I visited a contractor that cleans plazas and pedestrian streets for city districts. They want an autonomous outdoor street sweeper, with no cab and no driver, and would take about 200 a year. They run the machines and pay for every repair themselves.

- It sweeps at least 1.3 m in one pass, yet drives between bollards 1.2 m apart. It stands no taller than 1.45 m, so that people can see across it.
- It travels at 5 km/h, works four hours on a charge, and climbs short access ramps of 1 in 8 fully loaded.
- Much of the paving lies over car parks, so it may weigh no more than 450 kg laden.
- It takes everything from dust to drink cans 66 mm thick, and carries 35 kg of litter and at least 25 litres of usable water to lay the dust.
- One person empties it, lifting no more than 25 kg at a time.
- The paving dips by 10 mm and rises by 30 mm, and sweeping must not stop there.
- While it sweeps at full width, whatever reaches past the body must give way at 80 N or less when it meets a kerb or post from ahead or from outside.
- People must be able to stop it by hand at both ends. Touching something with nose or tail must cut the drive.
- It works outdoors from -10 to 50 °C, protected to IP44. The depots have 48 V chargers.
- Their fitters change worn sweeping parts with hand tools, the machine standing on its wheels.

They compare us on price. We need a build cost near 12,000 dollars, with tooling paid off within the first year's machines.

We are a normal builder of municipal machines. We have machining, sheet metal, welding, plastics, coating and assembly under one roof, and regular suppliers for castings, forgings, mouldings, extrusions, rubber and electronics.

## Design

**What the plaza asks**

I allow 320 kg empty. With 35 kg of litter and 31 kg of water that makes 386 kg, or 3,790 N. A ramp of 1 in 8 takes 470 N of this, and rolling at 2% another 76 N. The other hard cases are a brush hitting a kerb, a wheel turned on the spot, and four hours from one battery.

**Wide at work, narrow at the bollards**

A fixed brush 1.3 m wide cannot pass a gap of 1.2 m, so the outer part must fold. A crosswise slide would do that, but grit gets into its ways and it needs a second mechanism to yield. A hinged arm does both.

I use four disc brushes of 410 mm. Two sit at 295 mm from the centre line. Two ride on arms that reach 447 mm from posts under the nose. Spread, they sweep 1,480 mm. Swung in by 50°, the arms lie inside the inner discs, which reach 500 mm to each side, so the machine is 1,000 mm wide.

**Arms that give way**

An actuator turns a loose crank, and a spring holds the arm against the crank's dog. A push from outside moves the arm ahead of the dog. The spring's 230 N acts 31 mm from the post, which is 7.1 N m. The brush lies 210 mm ahead of the post, so it yields at 34 N.

A post met head-on folds the elbow instead: 250 N × 41 mm over a lever of 170 mm is 60 N. A switch at the elbow then stops the machine. The end stops of the swing are on the chassis, so with the arm spread a hard knock does not reach the actuator.

Links are 20 × 30 × 2 steel tube, with 16 mm stainless pins in polymer bushes that need no grease.

**Brushes that lie on the paving**

A brush held at a set height loses contact in every dip. Mine rest by their own weight. Each lifting actuator ends in an eye with a slot of 26 mm, so it can only lift. To sweep, the rod draws back 7 mm from first touch. The outer discs can then drop 7 × 160/45 = 25 mm, and the roller 7 × 180/77 = 16 mm.

An outer actuator lifts with 750 × 45/160 = 211 N at the brush, against a head of about 70 N. An inner disc pressing with about 55 N, at a friction of 0.4 on a ring of 0.19 m radius, needs 4.2 N m. Its gear motor gives 5.5.

**Throwing the cans, sucking only the dust**

Suction alone needs a duct of at least 80 mm for a 66 mm can. At 25 m/s and about 5 kPa, a half-efficient fan takes 1.3 kW. That brings the whole machine to about 1.9 kW and 2.4 hours.

So a roller brush, 250 by 500 mm, throws the litter up a chute. At 700 rpm its tips run at 9.2 m/s, and a rise of 0.55 m needs 3.3. A 750 W motor drives it through an 18:72 belt and gives 9 N m. A flap ahead of it leaves 14 mm for leaves and air, and lifts to about 80 mm for cans.

The fan then needs only 250 W to draw dust onto a flat panel filter. Lying flat over the bins, filter and fan stay under the roof, and the lidar tops out at 1,285 mm.

One 35 kg container is over the lifting limit, so there are two bins. They slide out at the rear on ramps of 1 in 12, which drop them away from their top seal.

**Three wheels, one driven axle**

Two driven wheels with a castor would need two gear motors and two controllers. For the price aim I buy one differential transaxle with an 800 W motor and steer a single front wheel between the inner brushes. The axle gives 2 × 26 N m, or 416 N at the paving, and 1,040 N at its peak.

With half the laden weight on the front wheel, turning it on the spot takes about 1,890 N × 0.7 × 35 mm = 46 N m. The steering servo gives 45 continuously and 120 at its peak, through a 17:68 spur pair. The spindle runs in two taper bearings.

**Battery under water**

The pack holds 51.2 V × 100 Ah = 5.1 kWh and weighs 38 kg. Lead-acid at about 35 Wh/kg would weigh 146 kg and bring the laden machine to 494 kg, so the pack is lithium iron phosphate. It lies on the deck between the axles. The tank stands on a steel shelf above it, with its filler over a drain and clear of the battery's way out through the right door.

**Frame and skin for 200 a year**

A 5 mm steel deck on 40 mm square tube carries everything low. An upper frame of 30 mm tube carries electronics, fan and roof. Laser cutting, bending and welding need only fixtures.

An injection tool for a shell as large as the roof costs around 100,000 dollars, or 500 per machine in the first year. Roof, nose, skirts and front apron are therefore vacuum formed from ABS, 3 mm thick. Doors are 2 mm aluminium. Bins and tank are rotomoulded in polyethylene. The small sensor housings are printed in PA12 and need no tools.

**Power, stopping and cables**

Two stop buttons, a ribbon switch behind the bumper, a safety edge at the tail and the elbow switches all open one safety relay. It drops two contactors in series and lets the axle's brake fall.

Boards and computer sit in a gasketed box behind the left door, kept under pressure by a filter fan. Power units, sealed themselves, sit behind the right door. Looms are clamped or tied down, and hang in free loops where they cross to the moving parts.

**Building and repairing it**

The welded chassis comes first, then roller cradle, arms, inner brushes, axle, tank, bins and steering. The upper frame is bolted on with its electronics fitted. Harness, skirts, battery, side doors, nose and roof follow.

To change the roller, the fitter removes the right skirt, the idler arm and the housing's door, and draws the roller off its shaft sideways. Each disc brush hangs on three M8 screws.

**Check against the brief**

- **Sweeping width, gap and height:** met, at 1,480, 1,000 and 1,285 mm.
- **Speed:** met for travel. 125 rpm on a 250 mm wheel is 5.9 km/h. The controller must cap sweeping at full width at 1 km/h. The elbow's switch opens only at a fold of about 22°, after 70 of its 130 mm, and from 2.1 km/h the brake alone takes up the rest. From 1 km/h it takes 26 mm on wet paving that gives half the hold. That leaves 34 mm, or 0.12 s, for relay and brake to fall, a delay still to be measured. If the 5 km/h is meant for sweeping too, it is missed and the arms need more travel to yield; the contractor must be asked.
- **Ramp:** met for short ramps, at 546 N against a peak of 1,040. It is above the continuous 416 N, so a long climb heats the motor. To be tested at a ramp's foot: swung in, the outer discs meet a rise of 98 mm before the front wheel does, and lift only about 65, so their bristles must bend by 33 mm, or the arms must lift higher.
- **Four hours:** to be tested. 90% of 5.1 kWh at an estimated 1,150 W is 4.0 hours, with no margin, and the scanners' draw comes on top. Either the draw must fall or the pack must grow.
- **Laden mass:** 386 kg by estimate against 450, to be weighed with hoops and scanners fitted.
- **Cans and dust:** to be tested. The opening suffices, but pick-up and escaping dust are unproven.
- **35 kg of litter:** to be tested. Each bin holds 34 litres, but its mouth begins about two fifths of the way up. If the litter splits more unevenly than about 21 to 14 kg, the lifting limit ends sweeping before 35 kg is aboard.
- **Lifting:** to be tested. A bin weighs about 20 kg if both fill evenly. If not, one can pass 25 kg, so each must be weighed in place, less the push of its top seal, and sweeping must end at 24. The fan must be off meanwhile, as its 800 Pa on an opening of 186 × 400 mm can lift a bin by 60 N, and the scale must prove true to 1 kg.
- **Water:** met, with about 28 litres above the outlet.
- **Uneven paving:** met while the wheels stand level. The worst dip is 16 mm, at the roller; the worst rise is 44 mm, at the inner discs. Missed when the front wheel rides over a rise of 30 mm: the outer discs, 355 mm ahead of it, then need 30 × 1,075/720 = 45 mm of drop and have 25, and the inner discs beside it need 30 and have 20. Missed by 1 mm at the roller when both rear wheels do so. The rods must draw back farther: 13 mm at the outer discs, 11 at the inner and 8 at the roller. The slots of 26 mm still leave room for a rise of 30 mm then.
- **Giving way:** met by calculation straight from outside, at 34 N, and straight from ahead, at 60 N, with friction still to be measured. Ahead, though, the elbow gives only 130 mm before its stop, so the cap of 1 km/h is there to halt the machine within that. Missed in between: a post that meets the outer front quarter of the rim pushes along the arm, where neither spring yields at 80 N. Missed too at the links: a post that meets them from ahead, inside the elbow, presses the arm against its stop. The camera stalks' tips, about 25 mm past the flanks, do not yield either. The sensor bar, 1.2 m up, is just as stiff, so it ends 4 mm inside the flanks; with its cameras farther out and aft it would reach 80 mm past them. Drawn in, the roof hides from these cameras about the first 0.4 m of ground behind the tail, which is left to the scanner there. The inner discs reach 100 mm out, but almost only with bristles, which bend. An arm hooked from inside and pulled outward meets its stop and resists more. Each arm must carry a sprung hoop, ahead of its links and round the outer front of its rim, that gives way below 80 N over the machine's whole stopping distance and opens the safety relay. Whether the two hoops clear each other with the arms swung in has to be worked out. The stalks must fold on sprung hinges.
- **Stopping:** met by hand, with a button at each end. By touch it is met at the middle of the nose while the arms are spread; from there out to the elbows, the links stand ahead of the bumper and cut nothing. Swung in, the outer discs stand ahead of the bumper, and only a folding elbow cuts the drive. At the tail it is met across the 640 mm of the safety edge: the sensor bar ends about 25 mm short of it, where a longer one would meet a wall 115 mm before the edge does. Missed at the tail's rounded corners, 80 mm on each side, which cut nothing. Each skirt must carry a short safety edge of its own round its corner, clear of the sonar. Missed too where a person leans over the edge by more than about 25 mm: rear door and sensor bar are then met first and cut nothing, so the tail's scanner must stop the machine before it touches. The brake holds about 1,150 N, so the machine still runs on for about half a metre from full speed. The lidar must slow it before contact. As it hangs on the computer alone, safety-rated scanners at nose and tail must back it through the relay, which adds cost. Their stop must clear by itself once the way is free, as no driver is there to reset it.
- **IP44 and temperature:** to be tested; the tank must be dry in frost.
- **Chargers:** open. The socket behind the left hatch suits them only if they have a setting for lithium iron phosphate, which the contractor has yet to confirm. Such cells must not be charged below 0 °C, so the pack needs a heater or the depot must be free of frost.
- **Repairs on the wheels:** met for the roller. To be tested for the discs: their screws are reached from below, with the bristles lifted only 44 to 65 mm. The right side's rubber flap comes off with the housing's door. Not shown for the other flaps: how their screws are reached under the machine has to be worked out.
- **Cost:** not costed, nor is the tooling that the first 200 machines must pay off. Formed shells, laser-cut steel, rotomoulding and the single bought axle serve it. Two outdoor safety scanners, at some thousands of dollars each, put the 12,000 in doubt.

Two electrical limits are tight. All peaks together draw 127 A, more than the fuse's 125, so the controller must keep axle and roller from peaking at once. One 24 V converter can see 29.4 of its 30 A, which holds with little to spare.

The model that follows doesn't have the rods' longer draw, the hoops, the sprung stalks, the corners' safety edges, the scanners or the bins' scales yet. All five items hold up its release:

1. Draw the arms' hoops, the sprung stalks and the corners' safety edges, and measure the push they take. Let the lifting rods draw back farther.
2. Choose the scanners, and measure the stop from 1 km/h.
3. Fit and try the weighing of the bins.
4. Run the tests still open above.
5. Price the whole machine, scanners included.

design.py (build123d, millimetres) builds the pieces and their assembly, and ends with product, the parts list, where each made piece names the folder of its shop programs. Part 1 of 6:

FILE: design.py
"""Autonomous plaza sweeper. The nose points to -y, the machine's left is +x, y = 0 lies at the bumper."""

from collections import namedtuple
from functools import cache
from math import asin, atan2, cos, degrees, dist, hypot, pi, radians, sin, sqrt, tan

from build123d import *


# ---------------------------------------------------------------- sizes: body
WAIST, SILL, HALF, LEAN = 340, 345, 400, 3
NOSE, TAIL, NOSE_TOP = 12, 1275, 935
NOSE_R, CORNER_R, SIDE_R, TAIL_R, RAKE_R = 1200, 110, 3000, 70, 3000
SIDE_FROM, DOOR_TURN, NOSE_SEAM, DOOR_SEAM, SEAM = 600, 6.5, 190, 700, 3
SHELL, SKIN, PROUD, BOND, WASHER_T = 3, 2, 2, 0.1, 1.6
EAVE_TOP, EAVE_Y, EAVE_R = 1048, 1300, 7200
BELT_TOP, BELT_Y, BELT_R = 1014, 1330, 5200
WINDOW_H, WINDOW_TILT = 72, 9.5
CROWN, CROWN_R, BROW_Y, BROW_R, SHOULDER_R, ROOF_OVER = 58, 1900, 210, 420, 30, 6
ROOF_FOOT, ROOF_PLAN_Z, PLATEAU, PLATEAU_FOOT = 880, 960, 1115, 1060
PLATEAU_PLAN = [(-210, 604, 200), (210, 604, 200), (262, 1266, 80), (-262, 1266, 80)]
SKIRT_LOW, SKIRT_HIGH, SKIRT_IN, TUCK_R, TUCK_Z = 62, 245, 338, 300, 296
ARCH = [(150, SKIRT_HIGH), (150, 30), (505, 30), (405, SKIRT_HIGH, 70)]
ARCH_STEP, ARCH_FLOOR, ARCH_SLOPE = 22, 385, 20
SCOOP, SCOOP_TURN = [(-8, 400), (6, 490), (2.5, 620), (0.2, 740), (-1.5, 860), (-8, 900)], -48  # depth and height
HATCH_Y, HATCH_UP, HATCH_R = (722, 972), (278, 565), 18
LATCH_Y, LATCH_UP, HATCH_LATCH, LATCH_CUT = 635, (444, 114), (929, 386), (28, 96)
HINGE_IN, HINGE_EDGE, HINGE_POST, LATCH_STUDS, CAM_AT = 10, 18, 25, [(0, -58), (0, 58)], (0, 35)
DOOR_HINGES, HATCH_HINGES, REAR_HINGES = (90, 450), (335, 508), (90, 560)
REAR_LATCH, VENT_Z = (-205, 640), 919
SKIRT_SCREW_Z, SKIRT_SCREWS, SKIRT_STAY, REAR_SCREWS = 310, (400, 770, 1150), (755, 115), (-200, 200)
APRON_SCREW, TUCK_SCREW, STAY_INSET = (172, SKIRT_SCREW_Z), 43, SHELL + 0.3  # the rear apron's lower screws lie 43 degrees round its tuck
PLATE_W, PLATE_Z, PLATE_SCREWS = 176, (243, 293), [(-55, 283), (55, 283)]
SKIRT_SONARS, NOSE_SONAR, TAIL_SONAR, SONAR_D = [(229, 298), (640, 285)], (158, 386), (35, 312), 20
BUMPER_TOP, BUMPER_T, BUMPER_STEP = 352, 16, 28
PEGS, PEG_D = [(s * x, 326) for s in (1, -1) for x in (30, 135, 240)], 10
BUMPER_HOLLOW, RIBBON_Z, RIBBON_T, RIBBON_END, REAR_EDGE = (315, 347), (333, 343), 3, 326, (640, 26, 22, 331)
BUMPER_HEIGHTS = [42, 42, 42, 42, 42, 42, 43, 54, 68, 70, 70, 69, 66, 56, 26]
LAMP, SKIRT_POD_T, ARCH_SCREW = (290, 316), 5, (479, 112)
VISOR_Z, VISOR, LENSES = 916, (228, 68, 22), (-88, -28, 28, 88)

# ---------------------------------------------------------------- sizes: roof fittings
MAST_Y, PEDESTAL_D, PEDESTAL_T, PEDESTAL_SEAM, RING_Z = 808, 176, 1.5, 0.5, 1185
GRILLE, GRILLE_SLOT = [(30 + 12 * k + 6 * (row % 2), 36 + 8 * row) for row in range(4) for k in range(25 + (row + 1) % 2)], (11, 3)
GRILLE += [(angle, 1.4) for angle in (20, 340)]  # drains
PEDESTAL_SCREWS, PEDESTAL_SCREW_Z, HUMP = (20, 160, 270), 7, (72, 10, -8)  # hump: radius, height, offset from the mast
BAR_Z, BAR_T, BAR_TOP, LIDAR_D, LIDAR_TOP = 1200, 8, 1228, 86, 1285
BAR = [(0, 636, 108), (275, 950, 700), (396, 1166, 60), (396, 1272, 60), (308, 1272, 20), (308, 1180, 40), (218, 1005, 500), (80, 890, 60)]
PILLARS, LIDAR_PCD, MAST_CABLE = [(x, y) for x in (-48, 48) for y in (-48, 48)], 102, (0, 30)
STRUT_FOOT, STRUT_TOPS, PAD_Z, STRUT_D, STRUT_T = (275, 1066), [(298, 1092), (334, 1150)], 1100, 10, 5
BAR_GAP, BAR_BLOCKS = 0.5, [(s * x, y) for s in (1, -1) for x, y in ((145, 900), (374, 1196))]
TIP_CAMERA, TIP_TURN = (349, 1229), -35
DOMES, DOME_D = [(0, 250), (0, 1135)], 136
STOPS, STOP_BOSS_T, FIN = [(165, 228), (-290, 1180)], 4, (-150, 1160)
STALK_ROOT, STALK_TURN, STALK_SCREWS, STALK_CABLE = (222, 202), -37, [(56, -10), (56, 10)], 80
STALK = [(0, 26, 990, 1008), (34, 40, 976, 1011), (68, 46, 970, 1011), (102, 46, 970, 1009), (136, 50, 970, 1006), (166, 68, 948, 1003), (194, 80, 928, 999), (218, 76, 922, 990), (234, 52, 926, 972)]

# ---------------------------------------------------------------- sizes: chassis and upper frame
DECK_T, TUBE, POST, WALL = 5, 40, 30, 2
UNDER = WAIST - DECK_T
RAIL_X, RAIL_Y, CROSS_Y = 330, (340, 1220), (360, 835, 1055, 1200)
FRONT_RAIL_X, FRONT_RAIL_Y = 95, 50
FOOT_T, FOOT_SCREWS = 5, [(-24, -28), (-24, 28)]
POSTS = {"Front": (339, 171, 940), "Middle": (383, DOOR_SEAM, 1015), "Rear": (312, 1258, 1040)}
FRONT_BEAM_Z, TOP_BEAM_Z, LOW_BEAM_Z, ROOF_TIE_X, SEAT_T = 920, 995, 784, 95, 8
RIB_T, RIB_SCREWS, UPPER_RIB, TAB_Y, PILOT_DEEP = 10, [(-230, 51), (0, 28), (230, 51)], (278, 893), 176, 17
CLINCH = {4: (5.4, 7.9, 2), 5: (6.4, 8.7, 2), 6: (8.7, 11, 4), 8: (10.5, 12.7, 5.5)}  # self-clinching nuts: hole, body, height
GROMMETS, GROMMET_D = [(275, 125), (-275, 125), (280, 305), (-280, 305), (285, 1000), (-285, 1000)], 40
CABLE_HOLE, BAR_CABLES, BAR_HOLE = 24, [(70, MAST_Y), (-70, MAST_Y)], 12

# ---------------------------------------------------------------- sizes: wheels and steering
WHEEL_D, WHEEL_W, RIM_D, WHEEL_PCD, TRACK = 250, 80, 176, 100, 620
FRONT_Y, REAR_Y, AXLE_Z = 225, 945, WHEEL_D / 2
HANGER_X, HANGER_Z, HANGER_T, AXLE_BOLTS, RIM_WELL = 220, 160, 8, 76, (164, -34, 34)
FORK_IN, FORK_T, FORK_TOP = 50, 10, 284
HEAD_Z, HEAD_PCD, TAPER = (300, 380), 100, (30, 62, 17.25)
MODULE, GEAR_TEETH, PINION_TEETH, GEAR_Z, BACKLASH = 2, 68, 17, (392, 412), 0.25
CENTRES = MODULE * (GEAR_TEETH + PINION_TEETH) / 2
BRIDGE_Z, BRIDGE_T, BRIDGE_SCREWS, SERVO_PCD = 428, 5, [(x, y) for x in (-128, 128) for y in (-60, 20)], 52

# ---------------------------------------------------------------- sizes: brush arms, along the arm from its post
ARM_POST, ARM_TURN, ARM_REACH, SWING, FOLD = (140, 80), -28, 447, 50, 40
# Every brush rests on the paving by its weight: its actuator only lifts, through a slot of travel FLOAT. To sweep, the rod draws back
# by SLACK from first touch; the outer brushes then follow the ground from -25 to +65, the inner -20 to +44, the roller -16 to +47
FLOAT, SLACK = 26, 7
SLIP_D, SLIP_T, SLIP_NECK, EYE_STUD, STUD_IN, ANCHOR_Z, LUG_T = 12, 10, 16, 25, 15, 300, 8
LINK_X, LINK_L, LINK_Z, CHEEK_GAP, CHEEK_T = 45, 160, (136, 170), 40, 6
ELBOW_X, ELBOW_Z, FOREARM_END, KNUCKLE_T, CLIP_Z, CLIP_OUT, CLIP_SLOPE = 255, 153, 52, 12, 196, 15, 0.7
SLEEVE_D, SLEEVE_L, PIN_D = 26, 37.6, 16
ARM_COVER, ARM_COVER_SCREWS = (37, 138, -10, 44), [(94, 0), (120, 0)]  # along the lower link
SOCKET_Z, CRANK_Z, LEVER_T, LEVER_R, SWING_ANCHOR = (223, 351), 353, 12, 55, (190, 255)
LEVER_Z = CRANK_Z + LEVER_T + 2
DOG, SWING_PEG, SWING_EAR, SPRING_POST = (30, -28), (50, -135), (33, 50), (160, 294)  # peg and ear: radius and angle
TAIL_Z, PUSH_ROD, LIFT_EYE_Z = 176, 250, 572
BOSS_L, EYE_W = 25, 12
EYE_OFF, LUG_OFF = BOSS_L + EYE_W / 2, (EYE_W + LUG_T) / 2
BRUSH_D, BRUSH_H, BRUSH_Z, BRUSH_TILT, BRUSH_PCD, GEARHEAD, GEARHEAD_PCD = 410, 120, 135, 3, 60, 80, 94
GUARD_D, GUARD_T, GUARD_OPEN, GUARD_SCREWS, NOZZLE = 265, 4, 38, (-125, -80, -27, 27, 80, 125), (39, -88)
RIM_T, RIM_EDGE = 15, 6
INNER_BRUSH, INNER_TILT = (295, 220, 134.2), 4
INNER_WEB, INNER_Y, INNER_Z, INNER_EYE, INNER_ANCHOR = -63, 340, (168, 202), (42, 68), (210, 130)

# ---------------------------------------------------------------- sizes: roller, bin, filter, water and electrics
ROLLER_Y, ROLLER_D, ROLLER_L, SHAFT_D, DRIVE_PIN = 640, 250, 500, 20, (6, 40)
CASE_X, CASE_Y, CASE_LOW, CROSS_LOW, INTAKE_Z, CASE_T, THROAT_Y = 256, (500, 780), 45, 75, 112, 3, 578
THROW, HOOD_TURNS, HOOD_R, CHEEK_LEAN, CASE_DOOR_Z = 62, (66, 15), 120, 15, 280
CRADLE, CRADLE_X, CRADLE_T, CRADLE_PLAY, CRADLE_PIN = (460, 150), 300, 10, 1, 45
MOTOR_AT, TIE_AT, CRADLE_EYE, CRADLE_ANCHOR, IDLER_BOLTS = (-21, 94), (-54, -10), (-68, 44), (-90, 526), [(19, 32), (19, 64)]
ROLLER_AT = (ROLLER_Y - CRADLE[0], ROLLER_D / 2 + 0.5 - CRADLE[1])
PULLEY_TEETH, BELT_PITCH, BELT_W, BELT_X, FLANGE_BOLTS, INSERT_SCREW = (18, 72), 5, 15, 321, 90, 26.5
MOTOR_BOLTS, MOTOR_PILOT = 69.6, 73  # NEMA 34
TAKE_UP, BELT_GUARD_R, BELT_GUARD_H, BELT_GUARD_SCREWS = 2.5, 68, 33, [(42, 57), (92, 27)]
SHOE, SHOE_W = [(-115, -30), (-25, -72), (30, -72), (66, -44)], 46  # from the roller's axis
LITTER_HINGE, LITTER_DROP, LITTER_EYE, LITTER_X, LITTER_STROKE, FLAP_SHAFT = (482, 128), 25, (-31, -25), -190, 45, (16, 450)
FLAP_T, FLAP_Z, CROSS_FLAP_Z, CROSS_FLAP, SIDE_FLAP = 4, CASE_LOW + 17, CROSS_LOW + 17, (-220, 0, 220), (-100, 100)
MOUTH_Z, SPLITTER, BIN, BIN_X, BIN_Y, BIN_TOP, BIN_WALL, BIN_R, BIN_RIM = (530, 660), (40, 4), (226, 440), 117, 791, 746, 4, 12, 20
BIN_RAMP, BIN_HEEL, BIN_RAILS, BIN_FLUTES, CARRY_Z = 1 / 12, 1120, 150, (490, 620), 712  # a bin rises into the top seal as it goes home, and falls away from it when drawn
SEAL_T, SEAL_W, TOP_SEAL_T, GRIP_Z, HANDLE, BUFFERS = 12, 14, 25, 595, 128, [(-208, 382), (208, 382)]
TRAY_Z, TRAY_VENT, FILTER, KNOBS, LID, LID_H, TRAY_SCREWS = 766, (370, 270), (400, 300, 50), (120, 324), (540, 400), 100, (300, 332)
FILTER_Y, LID_Z, LID_CABLE, LID_RIM, LID_DRAFT = BIN_Y + BIN[1] / 2, TRAY_Z + 3, (195, -90), 25, 5
IMPELLER_D, VOLUTE_D, FAN_INLET, FAN_PCD, DUCT, DUCT_FROM = 250, 320, 160, 200, (220, 90), 165  # 1000 Pa shut, 0.16 m3/s at 800: 1.5 m/s in the throat, 3.8 in the mouths
BATTERY, BATTERY_Y, BATTERY_SCREWS, BATTERY_PLUG = (520, 232, 220), 442, (550, 96), (30, 60, 110)  # plug: out, along, height
SHELF_Z, SHELF_LIP, TANK, TANK_WALL, TANK_R, FILLER_D, OUTLET_Z, STRAP_X = 571, 32, (460, 250, 280), 5, 16, 50, 32, 90
SPOUT, DRAIN = (112, 94), (-325, 520)  # the tank reaches out to the right door: what is spilt there falls past the battery and through the deck
FILLER = (SPOUT[1] / 2 - TANK[0] / 2 - SPOUT[0], (TANK[1] - SPOUT[1]) / 2)
OUTLET_D, STRAP_DROP, TANK_PLAY = 22, 30, 3  # mouldings stray by 1%
PANEL_X, PANEL_T, POWER_Y, POWER_LOW = 244, 4, (190, 468), 600
BOX, BOX_AT, BOX_DEEP, GASKET_T, COVER_OFF, COVER_SCREWS = (450, 310), (455, 725), 81, 6, 85, (428, 288)
PORT_BLOCK, PORT_ROWS, PORT_PITCH, PORT_SCREWS, PLUG_H = (46, 130, 26), 22, 21, [(-31, -45), (31, 45)], 6
FLOOR_BLOCKS, TOP_BLOCK = (315, 455, 595), 585
BOARD, BOARD_HOLES, BOARDS = (210, 110), (200, 100), [(563, 658), (347, 658)]
SOCKETS = {
    "supply": (-78, 32), "CAN": (78, 42), "outer brush": (-82, -42), "inner brush": (-60, -42), "lamp": (-38, -42), "pump or shaker": (-25, -42), "valve": (-12, -42),
    "swing": (18, -42), "lift": (40, -42), "inner lift": (62, -42), "roller or flap": (84, -42),
}
UNITS = {  # width, length, height, and the places in the control box, on the power panel, the service panel or the deck
    "Computer": (190, 120, 60, [(344, 790)]),
    "Satellite receiver": (80, 100, 35, [(485, 790)]),
    "Router": (80, 100, 30, [(570, 790)]),
    "Safety relay": (45, 100, 60, [(638, 790)]),
    "Box fan": (66, 66, 30, [(BOX_AT[0] + BOX[0] / 2, 660)]),
    "Box vent": (66, 66, 14, [(BOX_AT[0] - BOX[0] / 2, 805)]),
    "Traction controller": (120, 100, 50, [(402, 668)]),
    "Brushless driver": (70, 100, 35, [(229, 668), (303, 668)]),
    "Main converter": (90, 100, 50, [(415, 802), (318, 802)]),
    "Small converter": (60, 100, 30, [(236, 802)]),
    "Display": (130, 90, 18, [(845, 490)]),
    "Isolator": (56, 64, 26, [(808, 345)]),
    "Charge socket": (56, 64, 26, [(870, 345)]),
    "Reset button": (40, 44, 12, [(923, 345)]),
    "Contactor": (50, 70, 70, [(298, 762), (298, 655)]),
    "Fuse holder": (36, 80, 35, [(305, 548)]),
    "Fuse box": (50, 140, 40, [(362, 520)]),
    "Water valve": (36, 44, 55, [(-296, 630)]),
    "Water pump": (64, 110, 62, [(-302, 798)]),
}

# ---------------------------------------------------------------- sizes: cable ties and clamps
# A seat is the place of a tie's hole or a clamp's screw, and the angle at which the loom passes it. A clamp's loop lies left of its screw.
ZIP_HOLE, ZIP_FOOT, ZIP_BAND, ZIP_T, ZIP_BASE, BONDED_D = 6.5, 5, 4.8, 1.2, 16, 5
CLAMP_BAND, CLAMP_WALL, CLAMP_TAB, CLAMP_REACH, MAIN_LEAD = 12, 2, 1.6, 14, 10  # DIN 3016-1, for M5
CLAMP_POST, CLAMP_POST_HOLE = (20, 110, 5), 104
LOWER_HOLES = {"contactors": 91, "spout front": 80}  # these two clamps keep clear of a latch's way in and of the right door
LOOM_X, LOOM_T, LEG_EAR, BULKHEAD_EAR = 269, 3, (489, 509), (560, 590)
LOOM_PANEL = [(311, 486), (502, 486), (502, 403), (790, 403), (915, 528), (915, 642), (735, 642), (735, 590), (671, 526), (552, 526), (538, 512), (311, 512)]
PANEL_ZIPS = {"box front": (24, (370, 499, 180)), "box middle": (13, (470, 499, 180)), "box rear": (13, (695, 533, 20)), "display": (10, (750, 630, 70)), "tail": (8, (902, 540, 0))}
PANEL_CLAMPS = {
    "plus": [(515, 413, 0)], "minus": [(515, 469, 180)], "link": [(677, 438, 0)], "fuse": [(565, 516, 180), (677, 516, 180), (774, 610, -90)],
    "isolator": [(769, 460, -90), (834, 610, 90)], "charge": [(535, 500, 180), (725, 462, 0), (889, 610, 90)],
}
LEG_ZIPS, LEG_ROWS = (202, 0, -202), {"upper": 515, "feeds": 478, "lower": 440}
DECK_POSTS = {"fuse box": (28, (333, 420, 90)), "corner": (28, (308, 332, 45)), "contactors": (15, (329, 623, 90)), "axle": (18, (-320, 890, 90))}
POWER_POSTS = {"front riser": (24, (252, 571, 115)), "rear riser": (28, (309, 572, 55)), "spout front": (24, (450, 584, 0)), "fan": (8, (432, 898, 40))}
POWER_SKIRT, SPOUT_POST = (552, 322, 574), (-375, 574)  # the power panel reaches down round its posts, clear of the battery's way out
BOX_CLAMPS, BOX_CLAMP_Z, BOX_SPACER, LONG_JUMPER = {"computer": (10, 400), "router": (8, 528)}, 721, 60, 185
SKIRT_ZIPS, BAR_ZIPS, LID_ZIP = {"front": [460], "rear": [850, 1060]}, [(205, 915, 50), (280, 1075, 62), (318, 1155, 65)], (-45, 55, 60)


# ---------------------------------------------------------------- sketches and features that many pieces share
SIDES = (1, -1)


def level(z):
    return Plane.XY.offset(z)


def flank(x):
    """Sketches in (y, z); extrudes toward +x."""
    return Plane.YZ.offset(x)


def facing(y):
    """Sketches in (x, z); extrudes toward -y."""
    return Plane.XZ.offset(-y)


def polar(r, angle, about=(0, 0)):
    return about[0] + r * cos(radians(angle)), about[1] + r * sin(radians(angle))


def ring(d, count, start=0, about=(0, 0)):
    return [polar(d / 2, start + 360 * k / count, about) for k in range(count)]


def grid(a, b, about=(0, 0)):
    return [(about[0] + u, about[1] + v) for u in sorted({-a / 2, a / 2}) for v in sorted({-b / 2, b / 2})]


def both_sides(half):
    """The corners of an outline that is symmetric about its first axis' zero."""
    return [*half, *[(-p[0], *p[1:]) for p in reversed(half) if p[0]]]


def outline(corners):
    """A face through corners (u, v) or (u, v, radius)."""
    runs = []
    for before, here, after in zip([corners[-1], *corners], corners, [*corners[1:], corners[0]]):
        p = Vector(*here[:2])
        if len(here) < 3 or not here[2]:
            runs.append([p])
            continue
        a, b = (Vector(*before[:2]) - p).normalized(), (Vector(*after[:2]) - p).normalized()
        half = radians(a.get_angle(b)) / 2
        runs.append([p + a * here[2] / tan(half), p + (a + b).normalized() * here[2] * (1 / sin(half) - 1), p + b * here[2] / tan(half)])
    edges = []
    for run, then in zip(runs, [*runs[1:], runs[0]]):
        if len(run) == 3:
            edges.append(Edge.make_three_point_arc(*run))
        if (then[0] - run[-1]).length > 1e-6:
            edges.append(Edge.make_line(run[-1], then[0]))
    face = Face(Wire(edges))
    return face if face.normal_at().Z > 0 else -face


def shifted(corners, by, closed=True):
    """Corners moved to the left of their run; radii stay concentric."""
    out = []
    for k, here in enumerate(corners):
        p = Vector(*here[:2])
        a, b = p - Vector(*corners[k - 1][:2]), Vector(*corners[(k + 1) % len(corners)][:2]) - p
        if not closed:
            a, b = (b if k == 0 else a), (a if k == len(corners) - 1 else b)
        a, b = a.normalized(), b.normalized()
        q = p + Vector(-a.Y - b.Y, a.X + b.X) * by / (1 + a.dot(b))
        out.append((q.X, q.Y, here[2] - by * (1 if a.cross(b).Z > 0 else -1)) if len(here) > 2 else (q.X, q.Y))
    return out


def folded(path, t, r=None):
    """The section of a bent sheet: path is its middle line, r the inside radius."""
    middle = [path[0], *[p if len(p) > 2 else (*p, (r or t) + t / 2) for p in path[1:-1]], path[-1]]
    return outline([*shifted(middle, t / 2, False), *reversed(shifted(middle, -t / 2, False))])


def oblong(u0, u1, v0, v1, r=0):
    return outline([(u0, v0, r), (u1, v0, r), (u1, v1, r), (u0, v1, r)])


def centred(a, b, r=0, about=(0, 0)):
    return oblong(about[0] - a / 2, about[0] + a / 2, about[1] - b / 2, about[1] + b / 2, r)


def lobes(*circles):
    """The outline that a string takes round circles (u, v, radius), listed anticlockwise."""
    sides = [degrees(atan2(b[1] - a[1], b[0] - a[0]) + asin((a[2] - b[2]) / dist(a[:2], b[:2]))) - 90 for a, b in zip(circles, [*circles[1:], circles[0]])]
    edges = []
    for k, (a, b) in enumerate(zip(circles, [*circles[1:], circles[0]])):
        middle = sides[k - 1] + (sides[k] - sides[k - 1]) % 360 / 2
        edges.append(Edge.make_three_point_arc(*(polar(a[2], angle, a) for angle in (sides[k - 1], middle, sides[k]))))
        edges.append(Edge.make_line(polar(a[2], sides[k], a), polar(b[2], sides[k], b)))
    return Face(Wire(edges))


def prism(sketch, plane, depth, mode=Mode.ADD, taper=0):
    """Extrudes a sketch from a plane, in the piece that is being built."""
    return extrude(plane * sketch, depth, dir=plane.z_dir, taper=taper, mode=mode)


def block(x0, x1, y0, y1, z0, z1, r=0, mode=Mode.ADD):
    prism(oblong(x0, x1, y0, y1, r), level(z0), z1 - z0, mode)


def sheet(sketch, t):
    """A flat blank, half its thickness to each side of z = 0."""
    prism(sketch, level(-t / 2), t)


def cut_out(sketch):
    prism(sketch, level(-20), 40, Mode.SUBTRACT)


def pierce(points, d):
    holes(points, d, level(-20), 40)


def box_tube(w, h, length, start=0, end=0):
    """A rectangular tube up z from 0, its ends mitred about y."""
    prism(oblong(-w / 2, w / 2, -h / 2, h / 2, WALL + 1), level(-w), length + 2 * w)
    prism(oblong(WALL - w / 2, w / 2 - WALL, WALL - h / 2, h / 2 - WALL, 1), level(-w), length + 2 * w, Mode.SUBTRACT)
    a, b = w * tan(radians(start)), w * tan(radians(end))
    prism(outline([(-w, -a), (w, a), (w, length + b), (-w, length - b)]), facing(h), 2 * h, Mode.INTERSECT)


def studs(points, d, plane, depth, mode=Mode.ADD):
    extrude([plane * Pos(*p) * Face(Wire.make_circle(d / 2)) for p in points], depth, dir=plane.z_dir, mode=mode)


def holes(points, d, plane, depth):
    studs(points, d, plane, depth, Mode.SUBTRACT)


def disc(d, z0, z1, at=(0, 0), mode=Mode.ADD):
    studs([at], d, level(z0), z1 - z0, mode)


def bore(d, z0, z1, at=(0, 0)):
    disc(d, z0, z1, at, Mode.SUBTRACT)


def through(planes, d, reach=8):
    """A hole through a shell at the origin of each plane."""
    extrude([p.offset(-reach) * Face(Wire.make_circle(d / 2)) for p in planes], 2 * reach, mode=Mode.SUBTRACT)


def spun(profile, mode=Mode.ADD):
    """Revolves corners (r, z) about z."""
    revolve(Plane.XZ * outline(profile), Axis.Z, mode=mode)


def turned(outside, inside=(), edge=0.5):
    """A turned body from steps (diameter, z from, z to), with a lead-in chamfer at both ends of skin and bore."""

    def side(steps, way):
        run = [(d / 2, z) for d, *span in steps for z in span]
        (r0, z0), (r1, z1) = run[0], run[-1]
        return [(r0 - way * edge, z0), (r0, z0 + edge), *run[1:-1], (r1, z1 - edge), (r1 - way * edge, z1)]

    spun([*side(outside, 1), *reversed(side(inside, -1) if inside else [(0, outside[0][1]), (0, outside[-1][2])])])


def other_hand(piece):
    with BuildPart() as p:
        add(piece)
        mirror(about=Plane.YZ, mode=Mode.REPLACE)
    return p.part


# ---------------------------------------------------------------- the body's lines
def sag(run, radius):
    return radius - sqrt(radius**2 - run**2)


def inward(z):
    return max(z - WAIST, 0) * tan(radians(LEAN))


def side_x(y, z=WAIST):
    return HALF - inward(z) - sag(max(SIDE_FROM - y, 0), SIDE_R)


def nose_y(x, z=WAIST):
    return NOSE + sag(max(z - WAIST, 0), RAKE_R) + sag(x, NOSE_R)


def eave_z(y):
    return EAVE_TOP - sag(EAVE_Y - y, EAVE_R)


def belt_z(y):
    return BELT_TOP - sag(BELT_Y - y, BELT_R)


def under(curve, drop=0):
    """Side view of all that lies under the eave or the belt line."""
    a, b, c = [(y, curve(y) - drop) for y in (0, 700, 1400)]
    return Face(Wire([Edge.make_three_point_arc(c, b, a), *Wire.make_polygon([a, (0, 0), (1400, 0), c], close=False).edges()]))


def plan(z, inset=0, tail=TAIL):
    """The body's outline seen from above at height z: tangent arcs for nose, corners and flanks."""
    half = HALF - inward(z)
    front, side = (0, nose_y(0, z) + NOSE_R), (half - SIDE_R, SIDE_FROM)
    a, b, c = NOSE_R - CORNER_R, SIDE_R - CORNER_R, dist(front, side)
    first = degrees(atan2(side[1] - front[1], side[0]) - asin((a * a + c * c - b * b) / (2 * a * c))) + 90
    corner, rear = polar(a, first, front), (half - TAIL_R, tail - TAIL_R)
    second = degrees(atan2(corner[1] - side[1], corner[0] - side[0]))

    def arc(centre, r, start, end):
        return Edge.make_three_point_arc(*(polar(r - inset, angle, centre) for angle in (start, (start + end) / 2, end)))

    left = [arc(corner, CORNER_R, first, second), arc(side, SIDE_R, second, 0), Edge.make_line((half - inset, SIDE_FROM), (half - inset, rear[1])), arc(rear, TAIL_R, 0, 90)]
    back = Edge.make_line((rear[0], tail - inset), (-rear[0], tail - inset))
    return Face(Wire([arc(front, NOSE_R, -180 - first, first), *left, back, *[e.mirror(Plane.YZ) for e in reversed(left)]]))


def on_nose(x, z, inset=0):
    """A frame on the nose or the front apron: z points out, y up."""
    out = Vector(x / NOSE_R, -sqrt(1 - (x / NOSE_R) ** 2), max(z - WAIST, 0) / RAKE_R)
    return Plane((x, nose_y(x, z), z), x_dir=(-out.Y, out.X, 0), z_dir=out).offset(-inset)


def on_skirt(s, y, z, inset=0):
    """A frame on a skirt: z points out, y up."""
    run = max(SIDE_FROM - y, 0) / SIDE_R
    out = Vector(s * sqrt(1 - run**2), -run, 0)
    return Plane((s * side_x(y), y, z), x_dir=(-out.Y, out.X, 0), z_dir=out).offset(-inset)


def on_corner():
    """A frame on the left skirt's rear corner."""
    angle, z = TAIL_SONAR
    return Plane((*polar(TAIL_R, angle, (HALF - TAIL_R, TAIL - TAIL_R)), z), x_dir=(*polar(1, angle + 90), 0), z_dir=(*polar(1, angle), 0))


def on_waist(run, z):
    """A frame on the front apron, so far round from its middle."""
    rim = plan(WAIST).outer_wire()
    middle = rim.param_at_point((0, NOSE, 0))
    way = 1 if rim.tangent_at(middle).X > 0 else -1
    at = (middle + way * run / rim.length) % 1
    along = rim.tangent_at(at) * way
    return Plane(rim.position_at(at) + (0, 0, z), x_dir=along, z_dir=(along.Y, -along.X, 0))


RIDGE_AXIS = (EAVE_Y, EAVE_TOP - EAVE_R)
BROW_TURN = 90 + degrees(asin((EAVE_Y - BROW_Y) / (EAVE_R + CROWN)))
BROW_AXIS = polar(EAVE_R + CROWN - BROW_R, BROW_TURN, RIDGE_AXIS)


def on_roof(x, y):
    """A frame on the roof's crown, brow or plateau: z points out."""
    if abs(x) < 180 and y > MAST_Y - 100:
        return Plane((x, y, PLATEAU))
    (axis_y, axis_z), r = (BROW_AXIS, BROW_R) if y < BROW_Y else (RIDGE_AXIS, EAVE_R + CROWN)
    r -= sag(x, CROWN_R)
    up = sqrt(r**2 - (axis_y - y) ** 2)
    out = Vector(0, y - axis_y, up) / r * sqrt(1 - (x / CROWN_R) ** 2) + Vector(x / CROWN_R, 0, 0)
    return Plane((x, y, axis_z + up), x_dir=(out.Z, 0, -out.X), z_dir=out)


def sided(s, place, across="y"):
    """A place on the left, or its twin on the right for a piece that is symmetric across its own x, y or z."""
    p = place if isinstance(place, Plane) else Plane(place)
    if s > 0:
        return p
    origin, x, z = (Vector(-v.X, v.Y, v.Z) for v in (p.origin, p.x_dir, p.z_dir))
    return Plane(origin, x_dir=-x if across == "x" else x, z_dir=-z if across == "z" else z)


SIDE = Pos(HALF, 0, WAIST) * Rot(0, -LEAN, 0)  # the left flank: x out of it, z up it
STALK_AT = Pos(*STALK_ROOT) * Rot(0, 0, STALK_TURN)
WINDOW_AT = Pos(0, NOSE_SEAM, eave_z(NOSE_SEAM) - 0.3) * Rot(WINDOW_TILT, 0, 0)
TAIL_SIDE = Pos(POSTS["Rear"][0], TAIL, WAIST) * Rot(0, -LEAN, 0)  # the tail at the left rear post
DOOR_KNEE = SIDE_FROM - SIDE_R * tan(radians(DOOR_TURN / 2))


def on_flank(y, up, inset=0):
    """A frame on the left flank: x points aft, y up, z out."""
    return Plane(SIDE * flank(-inset).location * Pos(y, up))


def on_tail(x, z, inset=0):
    return Plane((x, TAIL - inset, z), x_dir=(-1, 0, 0), z_dir=(0, 1, 0))


def on_tuck(x, inset=0):
    """A frame low on the rear apron."""
    return Plane((x, *polar(TUCK_R - inset, -TUCK_SCREW, (TAIL - TUCK_R, TUCK_Z))), x_dir=(-1, 0, 0), z_dir=(0, *polar(1, -TUCK_SCREW)))


def under_stalk(x, y):
    return on_roof(*tuple((STALK_AT * Pos(x, y)).position)[:2])


# ---------------------------------------------------------------- formed shells
def mound(foot, top, draft, edge):
    with BuildPart() as p:
        prism(outline(foot), level(PLATEAU_FOOT), top - PLATEAU_FOOT, taper=draft)
        fillet(p.faces().sort_by(Axis.Z)[-1].edges(), edge)
    return p.part


@cache
def roof_body(inset=0):
    """The roof as a solid: crown, brow, shoulder, plateau and strut pads."""
    across = Plane((0, *polar(BROW_R, BROW_TURN, BROW_AXIS)), x_dir=(1, 0, 0), z_dir=(0, *polar(1, BROW_TURN + 90)))
    arch = [polar(CROWN_R - inset, angle, (0, -CROWN_R)) for angle in range(77, 104, 2)]
    section = across * Face(Wire([Edge.make_spline([Vector(p) for p in arch]), *Wire.make_polygon([arch[-1], (arch[-1][0], -300), (arch[0][0], -300), arch[0]], close=False).edges()]))
    with BuildPart() as p:
        loft([section.rotate(Axis((0, *RIDGE_AXIS), (-1, 0, 0)), angle) for angle in range(11)])
        revolve(section, Axis((0, *BROW_AXIS), (1, 0, 0)), 50)
        prism(plan(ROOF_PLAN_Z, inset - ROOF_OVER, TAIL + 5), level(ROOF_FOOT), 260, Mode.INTERSECT, LEAN)
        crown = [f for f in p.faces() if f.normal_at().Z > 0.5]
        fillet([e for f in crown for e in f.edges() if sum(e in g.edges() for g in crown) == 1], SHOULDER_R - inset)
        add(mound(shifted(PLATEAU_PLAN, inset / cos(radians(42))), PLATEAU - inset, 42, 14 - inset))
        for s in SIDES:
            x, y = s * (STRUT_FOOT[0] - 35), STRUT_FOOT[1]
            pad = [(x - 85, y - 80, 46), (x + 85, y - 80, 46), (x + 85, y + 80, 46), (x - 85, y + 80, 46)]
            add(mound(shifted(pad, inset / cos(radians(36))), PAD_Z - inset, 36, 16 - inset))
    return p.part


def make_roof():
    with BuildPart() as p:
        add(roof_body())
        add(roof_body(SHELL), mode=Mode.SUBTRACT)
        prism(under(eave_z), flank(-HALF), 2 * HALF, Mode.SUBTRACT)
        for d, planes in roof_holes():
            through(planes, d)
    return p.part


def roof_holes():
    return [
        (8.5, [on_roof(x, MAST_Y + y) for x, y in PILLARS]),
        (CABLE_HOLE, [on_roof(MAST_CABLE[0], MAST_Y + MAST_CABLE[1])]),
        (12.5, [on_roof(*at) for at in DOMES]),
        (22.5, [on_roof(*at) for at in STOPS]),  # IEC 60947-5-1, 22 mm buttons
        (8.5, [Plane((s * STRUT_FOOT[0], STRUT_FOOT[1] + y, PAD_Z)) for s in SIDES for y in (-30, 30)]),
        (4.5, [sided(s, under_stalk(*at)) for s in SIDES for at in STALK_SCREWS]),
        (10, [sided(s, under_stalk(STALK_CABLE, 0)) for s in SIDES]),
    ]


@cache
def nose_body(inset=0):
    """The front of the body as a solid, raked back and leaning in above the waist."""
    with BuildPart() as p:
        loft([level(z) * plan(z, inset) for z in range(WAIST, 1001, 220)])
    return p.part


def nose_holes():
    return [(SONAR_D + 0.2, [sided(s, on_nose(*NOSE_SONAR)) for s in SIDES]), (12, [on_nose(0, VISOR_Z)])]


def scooped(inset):
    """The nose with a shallow blade pressed into each corner."""
    crest = [(plan(z).rotate(Axis.Z, -SCOOP_TURN).bounding_box().max.X - deep, z) for deep, z in SCOOP]
    floor = shifted(crest, inset, False)
    with BuildPart() as p:
        add(nose_body(inset))
        for turn in (SCOOP_TURN, 180 - SCOOP_TURN):
            prism(outline([*floor, (HALF, floor[-1][1]), (HALF, floor[0][1])]), Plane.XZ.rotated((0, 0, turn)).offset(-60), 120, Mode.SUBTRACT)
    return p.part


def make_nose():
    with BuildPart() as p:
        add(scooped(0))
        block(-HALF, HALF, 0, NOSE_SEAM - SEAM / 2, SILL + 1, NOSE_TOP, mode=Mode.INTERSECT)
        add(scooped(SHELL), mode=Mode.SUBTRACT)
        for d, planes in nose_holes():
            through(planes, d)
    return p.part


def make_window():
    """The tinted band, laid over the top of the nose."""
    with BuildPart() as p:
        add(nose_body(-PROUD - BOND))
        prism(oblong(-HALF, HALF, -200, -BOND), Plane(WINDOW_AT).offset(-WINDOW_H), WINDOW_H, Mode.INTERSECT)
        add(nose_body(-BOND), mode=Mode.SUBTRACT)
        through([on_nose(0, VISOR_Z)], 12)
    return p.part


def pegs():
    return [Plane((x, nose_y(x), z), x_dir=(1, 0, 0), z_dir=(0, -1, 0)) for x, z in PEGS]


def apron_holes():
    return [(6.6, [on_nose(*at) for at in PLATE_SCREWS]), (8, [on_skirt(s, *APRON_SCREW) for s in SIDES]), (PEG_D, pegs()), (8, [ribbon_lead()]), (SONAR_D + 0.2, [on_waist(s * LAMP[0], LAMP[1]) for s in SIDES])]


def make_front_apron():
    with BuildPart() as p:
        prism(plan(WAIST), level(SKIRT_HIGH), SILL - 1 - SKIRT_HIGH)
        prism(plan(WAIST, SHELL), level(0), 400, Mode.SUBTRACT)
        block(-HALF, HALF, 0, NOSE_SEAM - 0.5, 0, 400, mode=Mode.INTERSECT)
        for d, planes in apron_holes():
            through(planes, d)
    return p.part


@cache
def skirt_body(inset=0):
    """The left of the tub under the waist as a solid: tucked under at the tail, stepped round the brush arch."""
    low = TUCK_Z - TUCK_R + inset
    with BuildPart() as p:
        prism(outline([(100, low), (TAIL - inset, low, TUCK_R - inset), (TAIL - inset, 400), (100, 400)]), flank(250), HALF - 250 - inset)
        fillet([e for e in p.faces().sort_by(Axis.X)[-1].edges() if e.center().Z < 399 and e.center().Y > 101], TAIL_R - inset)
        a, b, c = [polar(SIDE_R - inset, angle, (HALF - SIDE_R, SIDE_FROM)) for angle in (0, -5, -10)]
        prism(Face(Wire([Edge.make_three_point_arc(a, b, c), *Wire.make_polygon([c, (420, c[1]), (420, a[1]), a], close=False).edges()])), level(-20), 440, Mode.SUBTRACT)
        step = [(60, SKIRT_HIGH), (60, ARCH[2][1] - 86), (ARCH[2][0] + 40, ARCH[2][1] - 86), ARCH[3]]
        ease = ARCH_STEP + inset * tan(radians(ARCH_SLOPE / 2))
        loft([flank(ARCH_FLOOR - inset + rise) * outline(shifted(step, -ease - rise / tan(radians(ARCH_SLOPE)))) for rise in (0, 20)], ruled=True, mode=Mode.SUBTRACT)
    return p.part


def skirt_screws():
    return [*[on_skirt(1, y, SKIRT_SCREW_Z) for y in SKIRT_SCREWS], on_skirt(1, *SKIRT_STAY), Plane((ARCH_FLOOR, *ARCH_SCREW), (0, 1, 0), (1, 0, 0))]


def skirt_holes():
    return [(8, skirt_screws()), (SONAR_D + 0.2, [*[on_skirt(1, *at) for at in SKIRT_SONARS], on_corner()])]


@cache
def make_left_skirt():
    with BuildPart() as p:
        add(skirt_body())
        block(SKIRT_IN, HALF + 5, NOSE_SEAM + 0.5, TAIL + 5, SKIRT_LOW, SILL - 1, mode=Mode.INTERSECT)
        add(skirt_body(SHELL), mode=Mode.SUBTRACT)
        prism(outline(ARCH), flank(SKIRT_IN - 5), 80, Mode.SUBTRACT)
        for d, planes in skirt_holes():
            through(planes, d)
    return p.part


def make_right_skirt():
    return other_hand(make_left_skirt())


def edge_lead():
    return on_tail(GROMMETS[4][0], REAR_EDGE[3] - 5)


def rear_screws():
    return [plane for x in REAR_SCREWS for plane in (on_tail(x, SKIRT_SCREW_Z), on_tuck(x))]


def make_rear_apron():
    r, turn = TUCK_R - SHELL / 2, 72
    knee = (TAIL - SHELL / 2, TUCK_Z - r * tan(radians(turn / 2)))
    with BuildPart() as p:
        path = [(knee[0], SILL - 1), (*knee, r), polar(TUCK_Z - knee[1] + 20, -90 - turn, knee)]
        prism(folded(path, SHELL), flank(1 - SKIRT_IN), 2 * SKIRT_IN - 2)
        split(bisect_by=Plane((0, TAIL - TUCK_R, TUCK_Z), z_dir=(0, *polar(1, 90 - degrees(asin((TUCK_Z - SKIRT_LOW) / TUCK_R))))))
        through([*rear_screws(), edge_lead()], 8)
    return p.part


@cache
def bumper_body():
    runs = range(1 - len(BUMPER_HEIGHTS), len(BUMPER_HEIGHTS))
    with BuildPart() as p:
        for k in runs:
            high = BUMPER_HEIGHTS[abs(k)]
            widest = max(BUMPER_HEIGHTS[: abs(k) + 1])
            with BuildSketch(Plane(on_waist(k * BUMPER_STEP, BUMPER_TOP - widest / 2).offset(-2).location * Rot(0, 90, 0))):
                Ellipse((BUMPER_T + 2) * high / widest, high / 2)
        loft()
    return p.part


def barbed_peg():
    r, catch = PEG_D / 2, -SHELL - 1.2
    with BuildPart() as p:
        spun([(0, 7), (r, 7), (r, catch), (r + 0.7, catch), (r - 2, catch - 8), (0, catch - 8)])
    return p.part


def behind_bumper(low, high, end):
    with BuildPart() as p:
        prism(plan(WAIST, -RIBBON_T) & outline(both_sides([(end - 10, 0), (end + 10, NOSE_SEAM)])), level(low), high - low)
    return p.part


def make_bumper():
    """A translucent strip; the turn lamps shine into its lobes. Its back is hollow, so that a touch bears on the ribbon switch."""
    with BuildPart() as p:
        add(bumper_body())
        prism(plan(WAIST), level(SKIRT_HIGH), 150, Mode.SUBTRACT)
        add(behind_bumper(*BUMPER_HOLLOW, RIBBON_END + 3), mode=Mode.SUBTRACT)
        add([peg * barbed_peg() for peg in pegs()])
    return p.part


def make_bumper_switch():
    with BuildPart() as p:
        add(behind_bumper(*RIBBON_Z, RIBBON_END))
        prism(plan(WAIST), level(SKIRT_HIGH), 150, Mode.SUBTRACT)
    return p.part


def ribbon_lead():
    return on_nose(205, RIBBON_Z[0])


def make_rear_edge():
    long, out, high, _ = REAR_EDGE
    with BuildPart() as p:
        prism(outline(both_sides([(high / 2, 0), (high / 2, out, 10)])), flank(-long / 2), long)
    return p.part


def make_number_plate():
    with BuildPart() as p:
        turn = degrees(PLATE_W / NOSE_R)
        edge = Plane((0, NOSE + NOSE_R, 0), x_dir=(*polar(1, -90 - turn / 2), 0), z_dir=(*polar(1, -180 - turn / 2), 0))
        revolve(edge * oblong(NOSE_R, NOSE_R + SKIN, *PLATE_Z), Axis((0, NOSE + NOSE_R, 0), (0, 0, 1)), turn)
        through([on_nose(*at) for at in PLATE_SCREWS], 6.6)
    return p.part


def rib(top, end):
    sheet(plan(top, SHELL + BOND), RIB_T)
    cut_out(plan(top, SHELL + 26))
    cut_out(oblong(-HALF, HALF, end, TAIL))


def make_nose_rib():
    with BuildPart() as p:
        rib(WAIST + RIB_T, 112)
        pierce(RIB_SCREWS, 7)
    return p.part


def make_upper_rib():
    """Two arms reach back to the tabs under the front beam."""
    x, top = UPPER_RIB[0], UPPER_RIB[1] + RIB_T / 2
    with BuildPart() as p:
        rib(top, 150)
        for s in SIDES:
            sheet(oblong(s * x - 10, s * x + 10, 0, TAB_Y) & plan(top, SHELL + 10), RIB_T)
            pilot = outline([(0, 0), (1.65, 0), (1.65, 1 - PILOT_DEEP), (0, -PILOT_DEEP)])
            revolve(Pos(s * x, TAB_Y) * pilot, Axis((s * x, 0, 0), (0, 1, 0)), mode=Mode.SUBTRACT)
    return p.part


def make_roof_block():
    y, low = POSTS["Front"][1], FRONT_BEAM_Z + POST / 2
    with BuildPart() as p:
        block(-40, 40, y - 12, y + 12, low, PLATEAU, 4)
        add(roof_body(SHELL), mode=Mode.INTERSECT)
        prism(oblong(-33, 33, low + 6, low + 66, 12), facing(y + 20), 40, Mode.SUBTRACT)
    return p.part


# ---------------------------------------------------------------- flanks, doors and bands
def flank_path(inset):
    """The left flank's section, square to its lean, from the nose seam round to the middle of the tail."""
    front = (-(DOOR_KNEE - NOSE_SEAM + 20) * tan(radians(DOOR_TURN)), NOSE_SEAM - 20)
    return shifted([front, (0, DOOR_KNEE, SIDE_R), (0, TAIL, TAIL_R), (-HALF, TAIL)], inset, False)


def hinges(door):
    """A door's hinges on the left: z along the pin, x out of the body, y toward the latch."""
    if door == "rear door":
        return [TAIL_SIDE * Pos(-POST / 2 - HINGE_POST, -HINGE_IN, up) * Rot(0, 0, 90) for up in REAR_HINGES]
    if door == "hatch":
        return [SIDE * Pos(-HINGE_IN, DOOR_SEAM + POST / 2 + HINGE_POST, up) for up in HATCH_HINGES]
    y = POSTS["Front"][1] + POST / 2 + HINGE_POST
    return [SIDE * Pos((y - DOOR_KNEE) * tan(radians(DOOR_TURN)) - HINGE_IN / cos(radians(DOOR_TURN)), y, up) for up in DOOR_HINGES]


def knuckles(door):
    return [at * Rot(0, 0, -DOOR_TURN * (door == "door")) for at in hinges(door)]


def latches(door):
    """z out of the body, x toward the keeper."""
    return {"door": [on_flank(LATCH_Y, up) for up in LATCH_UP], "hatch": [on_flank(*HATCH_LATCH)], "rear door": [on_tail(*REAR_LATCH)]}[door]


def hinge_studs(door):
    return [Plane(at * flank(HINGE_IN).location * Pos(22, z)) for at in knuckles(door) for z in (-20, 20)]


def latch_studs(door):
    return [Plane(at.location * Pos(*stud)) for at in latches(door) for stud in LATCH_STUDS]


def door_cuts(door):
    for plane in latches(door):
        prism(centred(*LATCH_CUT, 5), plane.offset(-5), 10, Mode.SUBTRACT)
    through(hinge_studs(door) + latch_studs(door), 4)


def flank_panel(y0, y1):
    prism(folded(flank_path(SKIN / 2), SKIN), Plane(SIDE), 720)
    block(0, HALF + 5, y0, y1, SILL + 2, 1100, mode=Mode.INTERSECT)
    prism(under(belt_z, 5 if y0 < DOOR_SEAM else 2.5), flank(0), HALF + 5, Mode.INTERSECT)


@cache
def make_left_door():
    with BuildPart() as p:
        flank_panel(NOSE_SEAM + SEAM / 2, DOOR_SEAM - SEAM / 2)
        door_cuts("door")
    return p.part


def make_right_door():
    return other_hand(make_left_door())


@cache
def quarter():
    with BuildPart() as p:
        flank_panel(DOOR_SEAM + SEAM / 2, TAIL + 5)
        prism(oblong(-HALF, HINGE_EDGE - HINGE_POST + SEAM - POST / 2, -10, 10), Plane(TAIL_SIDE).offset(-50), 900, Mode.SUBTRACT)
    return p.part


def make_left_quarter():
    with BuildPart() as p:
        add(quarter())
        prism(oblong(HATCH_Y[0] - SEAM, HATCH_Y[1] + SEAM, HATCH_UP[0] - SEAM, HATCH_UP[1] + SEAM, HATCH_R + SEAM), on_flank(0, 0, 5), 10, Mode.SUBTRACT)
    return p.part


def make_right_quarter():
    return other_hand(quarter())


def make_hatch():
    with BuildPart() as p:
        prism(oblong(*HATCH_Y, *HATCH_UP, HATCH_R), on_flank(0, 0, SKIN), SKIN)
        door_cuts("hatch")
    return p.part


def vent_slots(long):
    return [centred(long, 8, 3, (s * (long / 2 + 3), 12 * k)) for s in SIDES for k in range(-3, 4)]


def make_rear_door():
    low, high = SILL + 3, belt_z(TAIL) - 5
    half = POSTS["Rear"][0] - POST / 2 - HINGE_POST + HINGE_EDGE
    with BuildPart() as p:
        prism(outline(both_sides([(half - inward(low), low, 3), (half - inward(high), high, 3)])), facing(TAIL), SKIN)
        door_cuts("rear door")
        for slot in vent_slots(130):
            prism(Pos(0, VENT_Z) * slot, facing(TAIL), SKIN, Mode.SUBTRACT)
    return p.part


@cache
def make_left_band():
    with BuildPart() as p:
        prism(folded(flank_path(0), 2 * PROUD), Plane(SIDE).offset(500), 240)
        prism(under(eave_z, 2 * BOND), flank(0.5), HALF, Mode.INTERSECT)
        prism(under(belt_z), flank(0), HALF, Mode.SUBTRACT)
        prism(oblong(-50, 50, -100, 0), Plane(WINDOW_AT * Pos(347, 0, -150) * Rot(0, 0, -DOOR_TURN)), 200, Mode.SUBTRACT)
    return p.part


def make_right_band():
    return other_hand(make_left_band())


def make_hinge_leaf():
    """The welded half of a concealed hinge; its pin runs along z, the door closes toward +y."""
    with BuildPart() as p:
        sheet(outline([(0, -HINGE_POST), (0, -22), (-24, -22), (-24, -8), (-7, -8), (-7, 0), (-30, 0), (-30, -HINGE_POST)]), 44)
        for z in (-22, 12.1):
            prism(lobes((0, 0, 5.5), (-10, -3, 3)), level(z), 9.9)
        disc(6, -20, 20)
    return p.part


def make_hinge_knuckle():
    with BuildPart() as p:
        sheet(oblong(6, HINGE_IN - SKIN, 0, 36), 60)
        sheet(oblong(0, 7, 0, 5), 24)
        disc(11, -12, 12)
        holes([(22, -20), (22, 20)], 5, flank(5), 5)
        bore(6.1, -12, 12)
    return p.part

def make_latch():
    """A flush cabinet lock, set in from behind."""
    with BuildPart() as p:
        prism(centred(LATCH_CUT[0] - 0.4, LATCH_CUT[1] - 0.4, 5), level(-18), 21)
        chamfer(p.faces().sort_by(Axis.Z)[-1].edges(), 1.5)
        prism(centred(LATCH_CUT[0] + 14, LATCH_CUT[1] + 36, 5), level(-SKIN - 2), 2)
        pierce(LATCH_STUDS, 5)
        prism(centred(16, 30, 3, (0, -22)), level(1), 3, Mode.SUBTRACT)
        disc(18, -31.9, -18, CAM_AT)
        bore(10.1, -32, 3, CAM_AT)
        bore(14.2, 0, 3, CAM_AT)
    return p.part


def make_latch_cam():
    with BuildPart() as p:
        prism(lobes((0, 0, 9), (52, 0, 7)), level(-SKIN - POST - 3), 3)
        disc(10, -SKIN - POST, 0.1)
        disc(14, 0.1, 3)
    return p.part


# ---------------------------------------------------------------- sensors on the body
def make_sonar():
    with BuildPart() as p:
        turned([(SONAR_D, -26, 0), (26, 0, 3)], edge=1)
    return p.part


def raised_pad(long, high, t, hole):
    with BuildPart() as p:
        prism(centred(long, high, high / 2 - 2), level(BOND), t - BOND, taper=20)
        fillet(p.faces().sort_by(Axis.Z)[-1].edges(), 2.5)
        bore(hole, 0, t)
    return p.part


def make_nose_pod():
    return raised_pad(60, 40, 12, SONAR_D + 0.3)


def make_skirt_pod():
    return raised_pad(48, 36, SKIRT_POD_T, SONAR_D + 0.3)


def make_stop_boss():
    with BuildPart() as p:
        spun([(11.25, BOND), (31, BOND), (31, STOP_BOSS_T, 1), (11.25, STOP_BOSS_T)])
    return p.part


def make_tail_pod():
    with BuildPart() as p:
        prism(centred(50, 46, 20), level(-6), 24, taper=16)
        fillet(p.faces().sort_by(Axis.Z)[-1].edges(), 2.5)
        holes([(0, -TAIL_R)], 2 * (TAIL_R + BOND), facing(40), 80)
        bore(SONAR_D + 0.3, -10, 20)
    return p.part


def make_turn_lamp():
    with BuildPart() as p:
        turned([(24, -22, -4), (SONAR_D, -4, -0.6)], edge=0.3)
    return p.part


def make_visor():
    """The camera's case, bonded to the window."""
    w, h, out = VISOR
    body = on_nose(0, VISOR_Z).location.inverse()
    with BuildPart() as p:
        prism(centred(w + 8, h + 8, 14), level(-8), out + 8, taper=10)
        fillet(p.faces().sort_by(Axis.Z)[-1].edges(), 4)
        prism(centred(w - 10, h - 14, 8, (0, -2)), level(-8), out + 5, Mode.SUBTRACT)
        holes([(x, 0) for x in LENSES], 13, level(0), out + 1)
        add(body * nose_body(-PROUD - 2 * BOND), mode=Mode.SUBTRACT)
        prism(oblong(-HALF, HALF, -127, 0), Plane(body * WINDOW_AT), 40, Mode.SUBTRACT)
    return p.part


def make_front_camera():
    with BuildPart() as p:
        prism(centred(200, 30, 5), level(-14), 14)
        studs([(x, 0) for x in LENSES], 12, level(0), 2)
    return p.part


STALK_EYE = Pos(196, 0, 958) * Rot(180, 0, 0)


def stalk_body(inset=0):
    stations = STALK[3:] if inset else STALK
    with BuildPart() as p:
        for x, wide, low, high in stations:
            with BuildSketch(Plane(flank(min(x, STALK[-1][0] - 1.5 * inset)).location * Pos(0, (low + high) / 2))):
                RectangleRounded(wide - 2 * inset, high - low - 2 * inset, 0.36 * min(wide, high - low) - inset)
        loft()
    return p.part


@cache
def make_left_stalk():
    """Solid at its root but for the cable's way, then hollow, with a shelf for the camera."""
    roof = STALK_AT.inverse()
    seats = [Plane(roof * under_stalk(*at).location) for at in STALK_SCREWS]
    with BuildPart() as room:
        add(stalk_body(SHELL))
        x, _, low, high = STALK[3]
        block(STALK_CABLE - 7, x + 5, -5, 5, low + 5, high - 5)
        prism(centred(22, 100), Plane(STALK_EYE).offset(-SHELL), SHELL, Mode.SUBTRACT)
    with BuildPart() as p:
        add(stalk_body())
        add(room.part, mode=Mode.SUBTRACT)
        add(roof * roof_body(-BOND), mode=Mode.SUBTRACT)
        prism(centred(40, 44, 10), Plane(STALK_EYE).offset(1), 45, Mode.SUBTRACT)
        holes([(0, 0)], 10, Plane(STALK_EYE).offset(-5), 6)
        for seat in seats:
            holes([(0, 0)], 3.3, seat.offset(-1), 13)
    return p.part


def make_right_stalk():
    return other_hand(make_left_stalk())
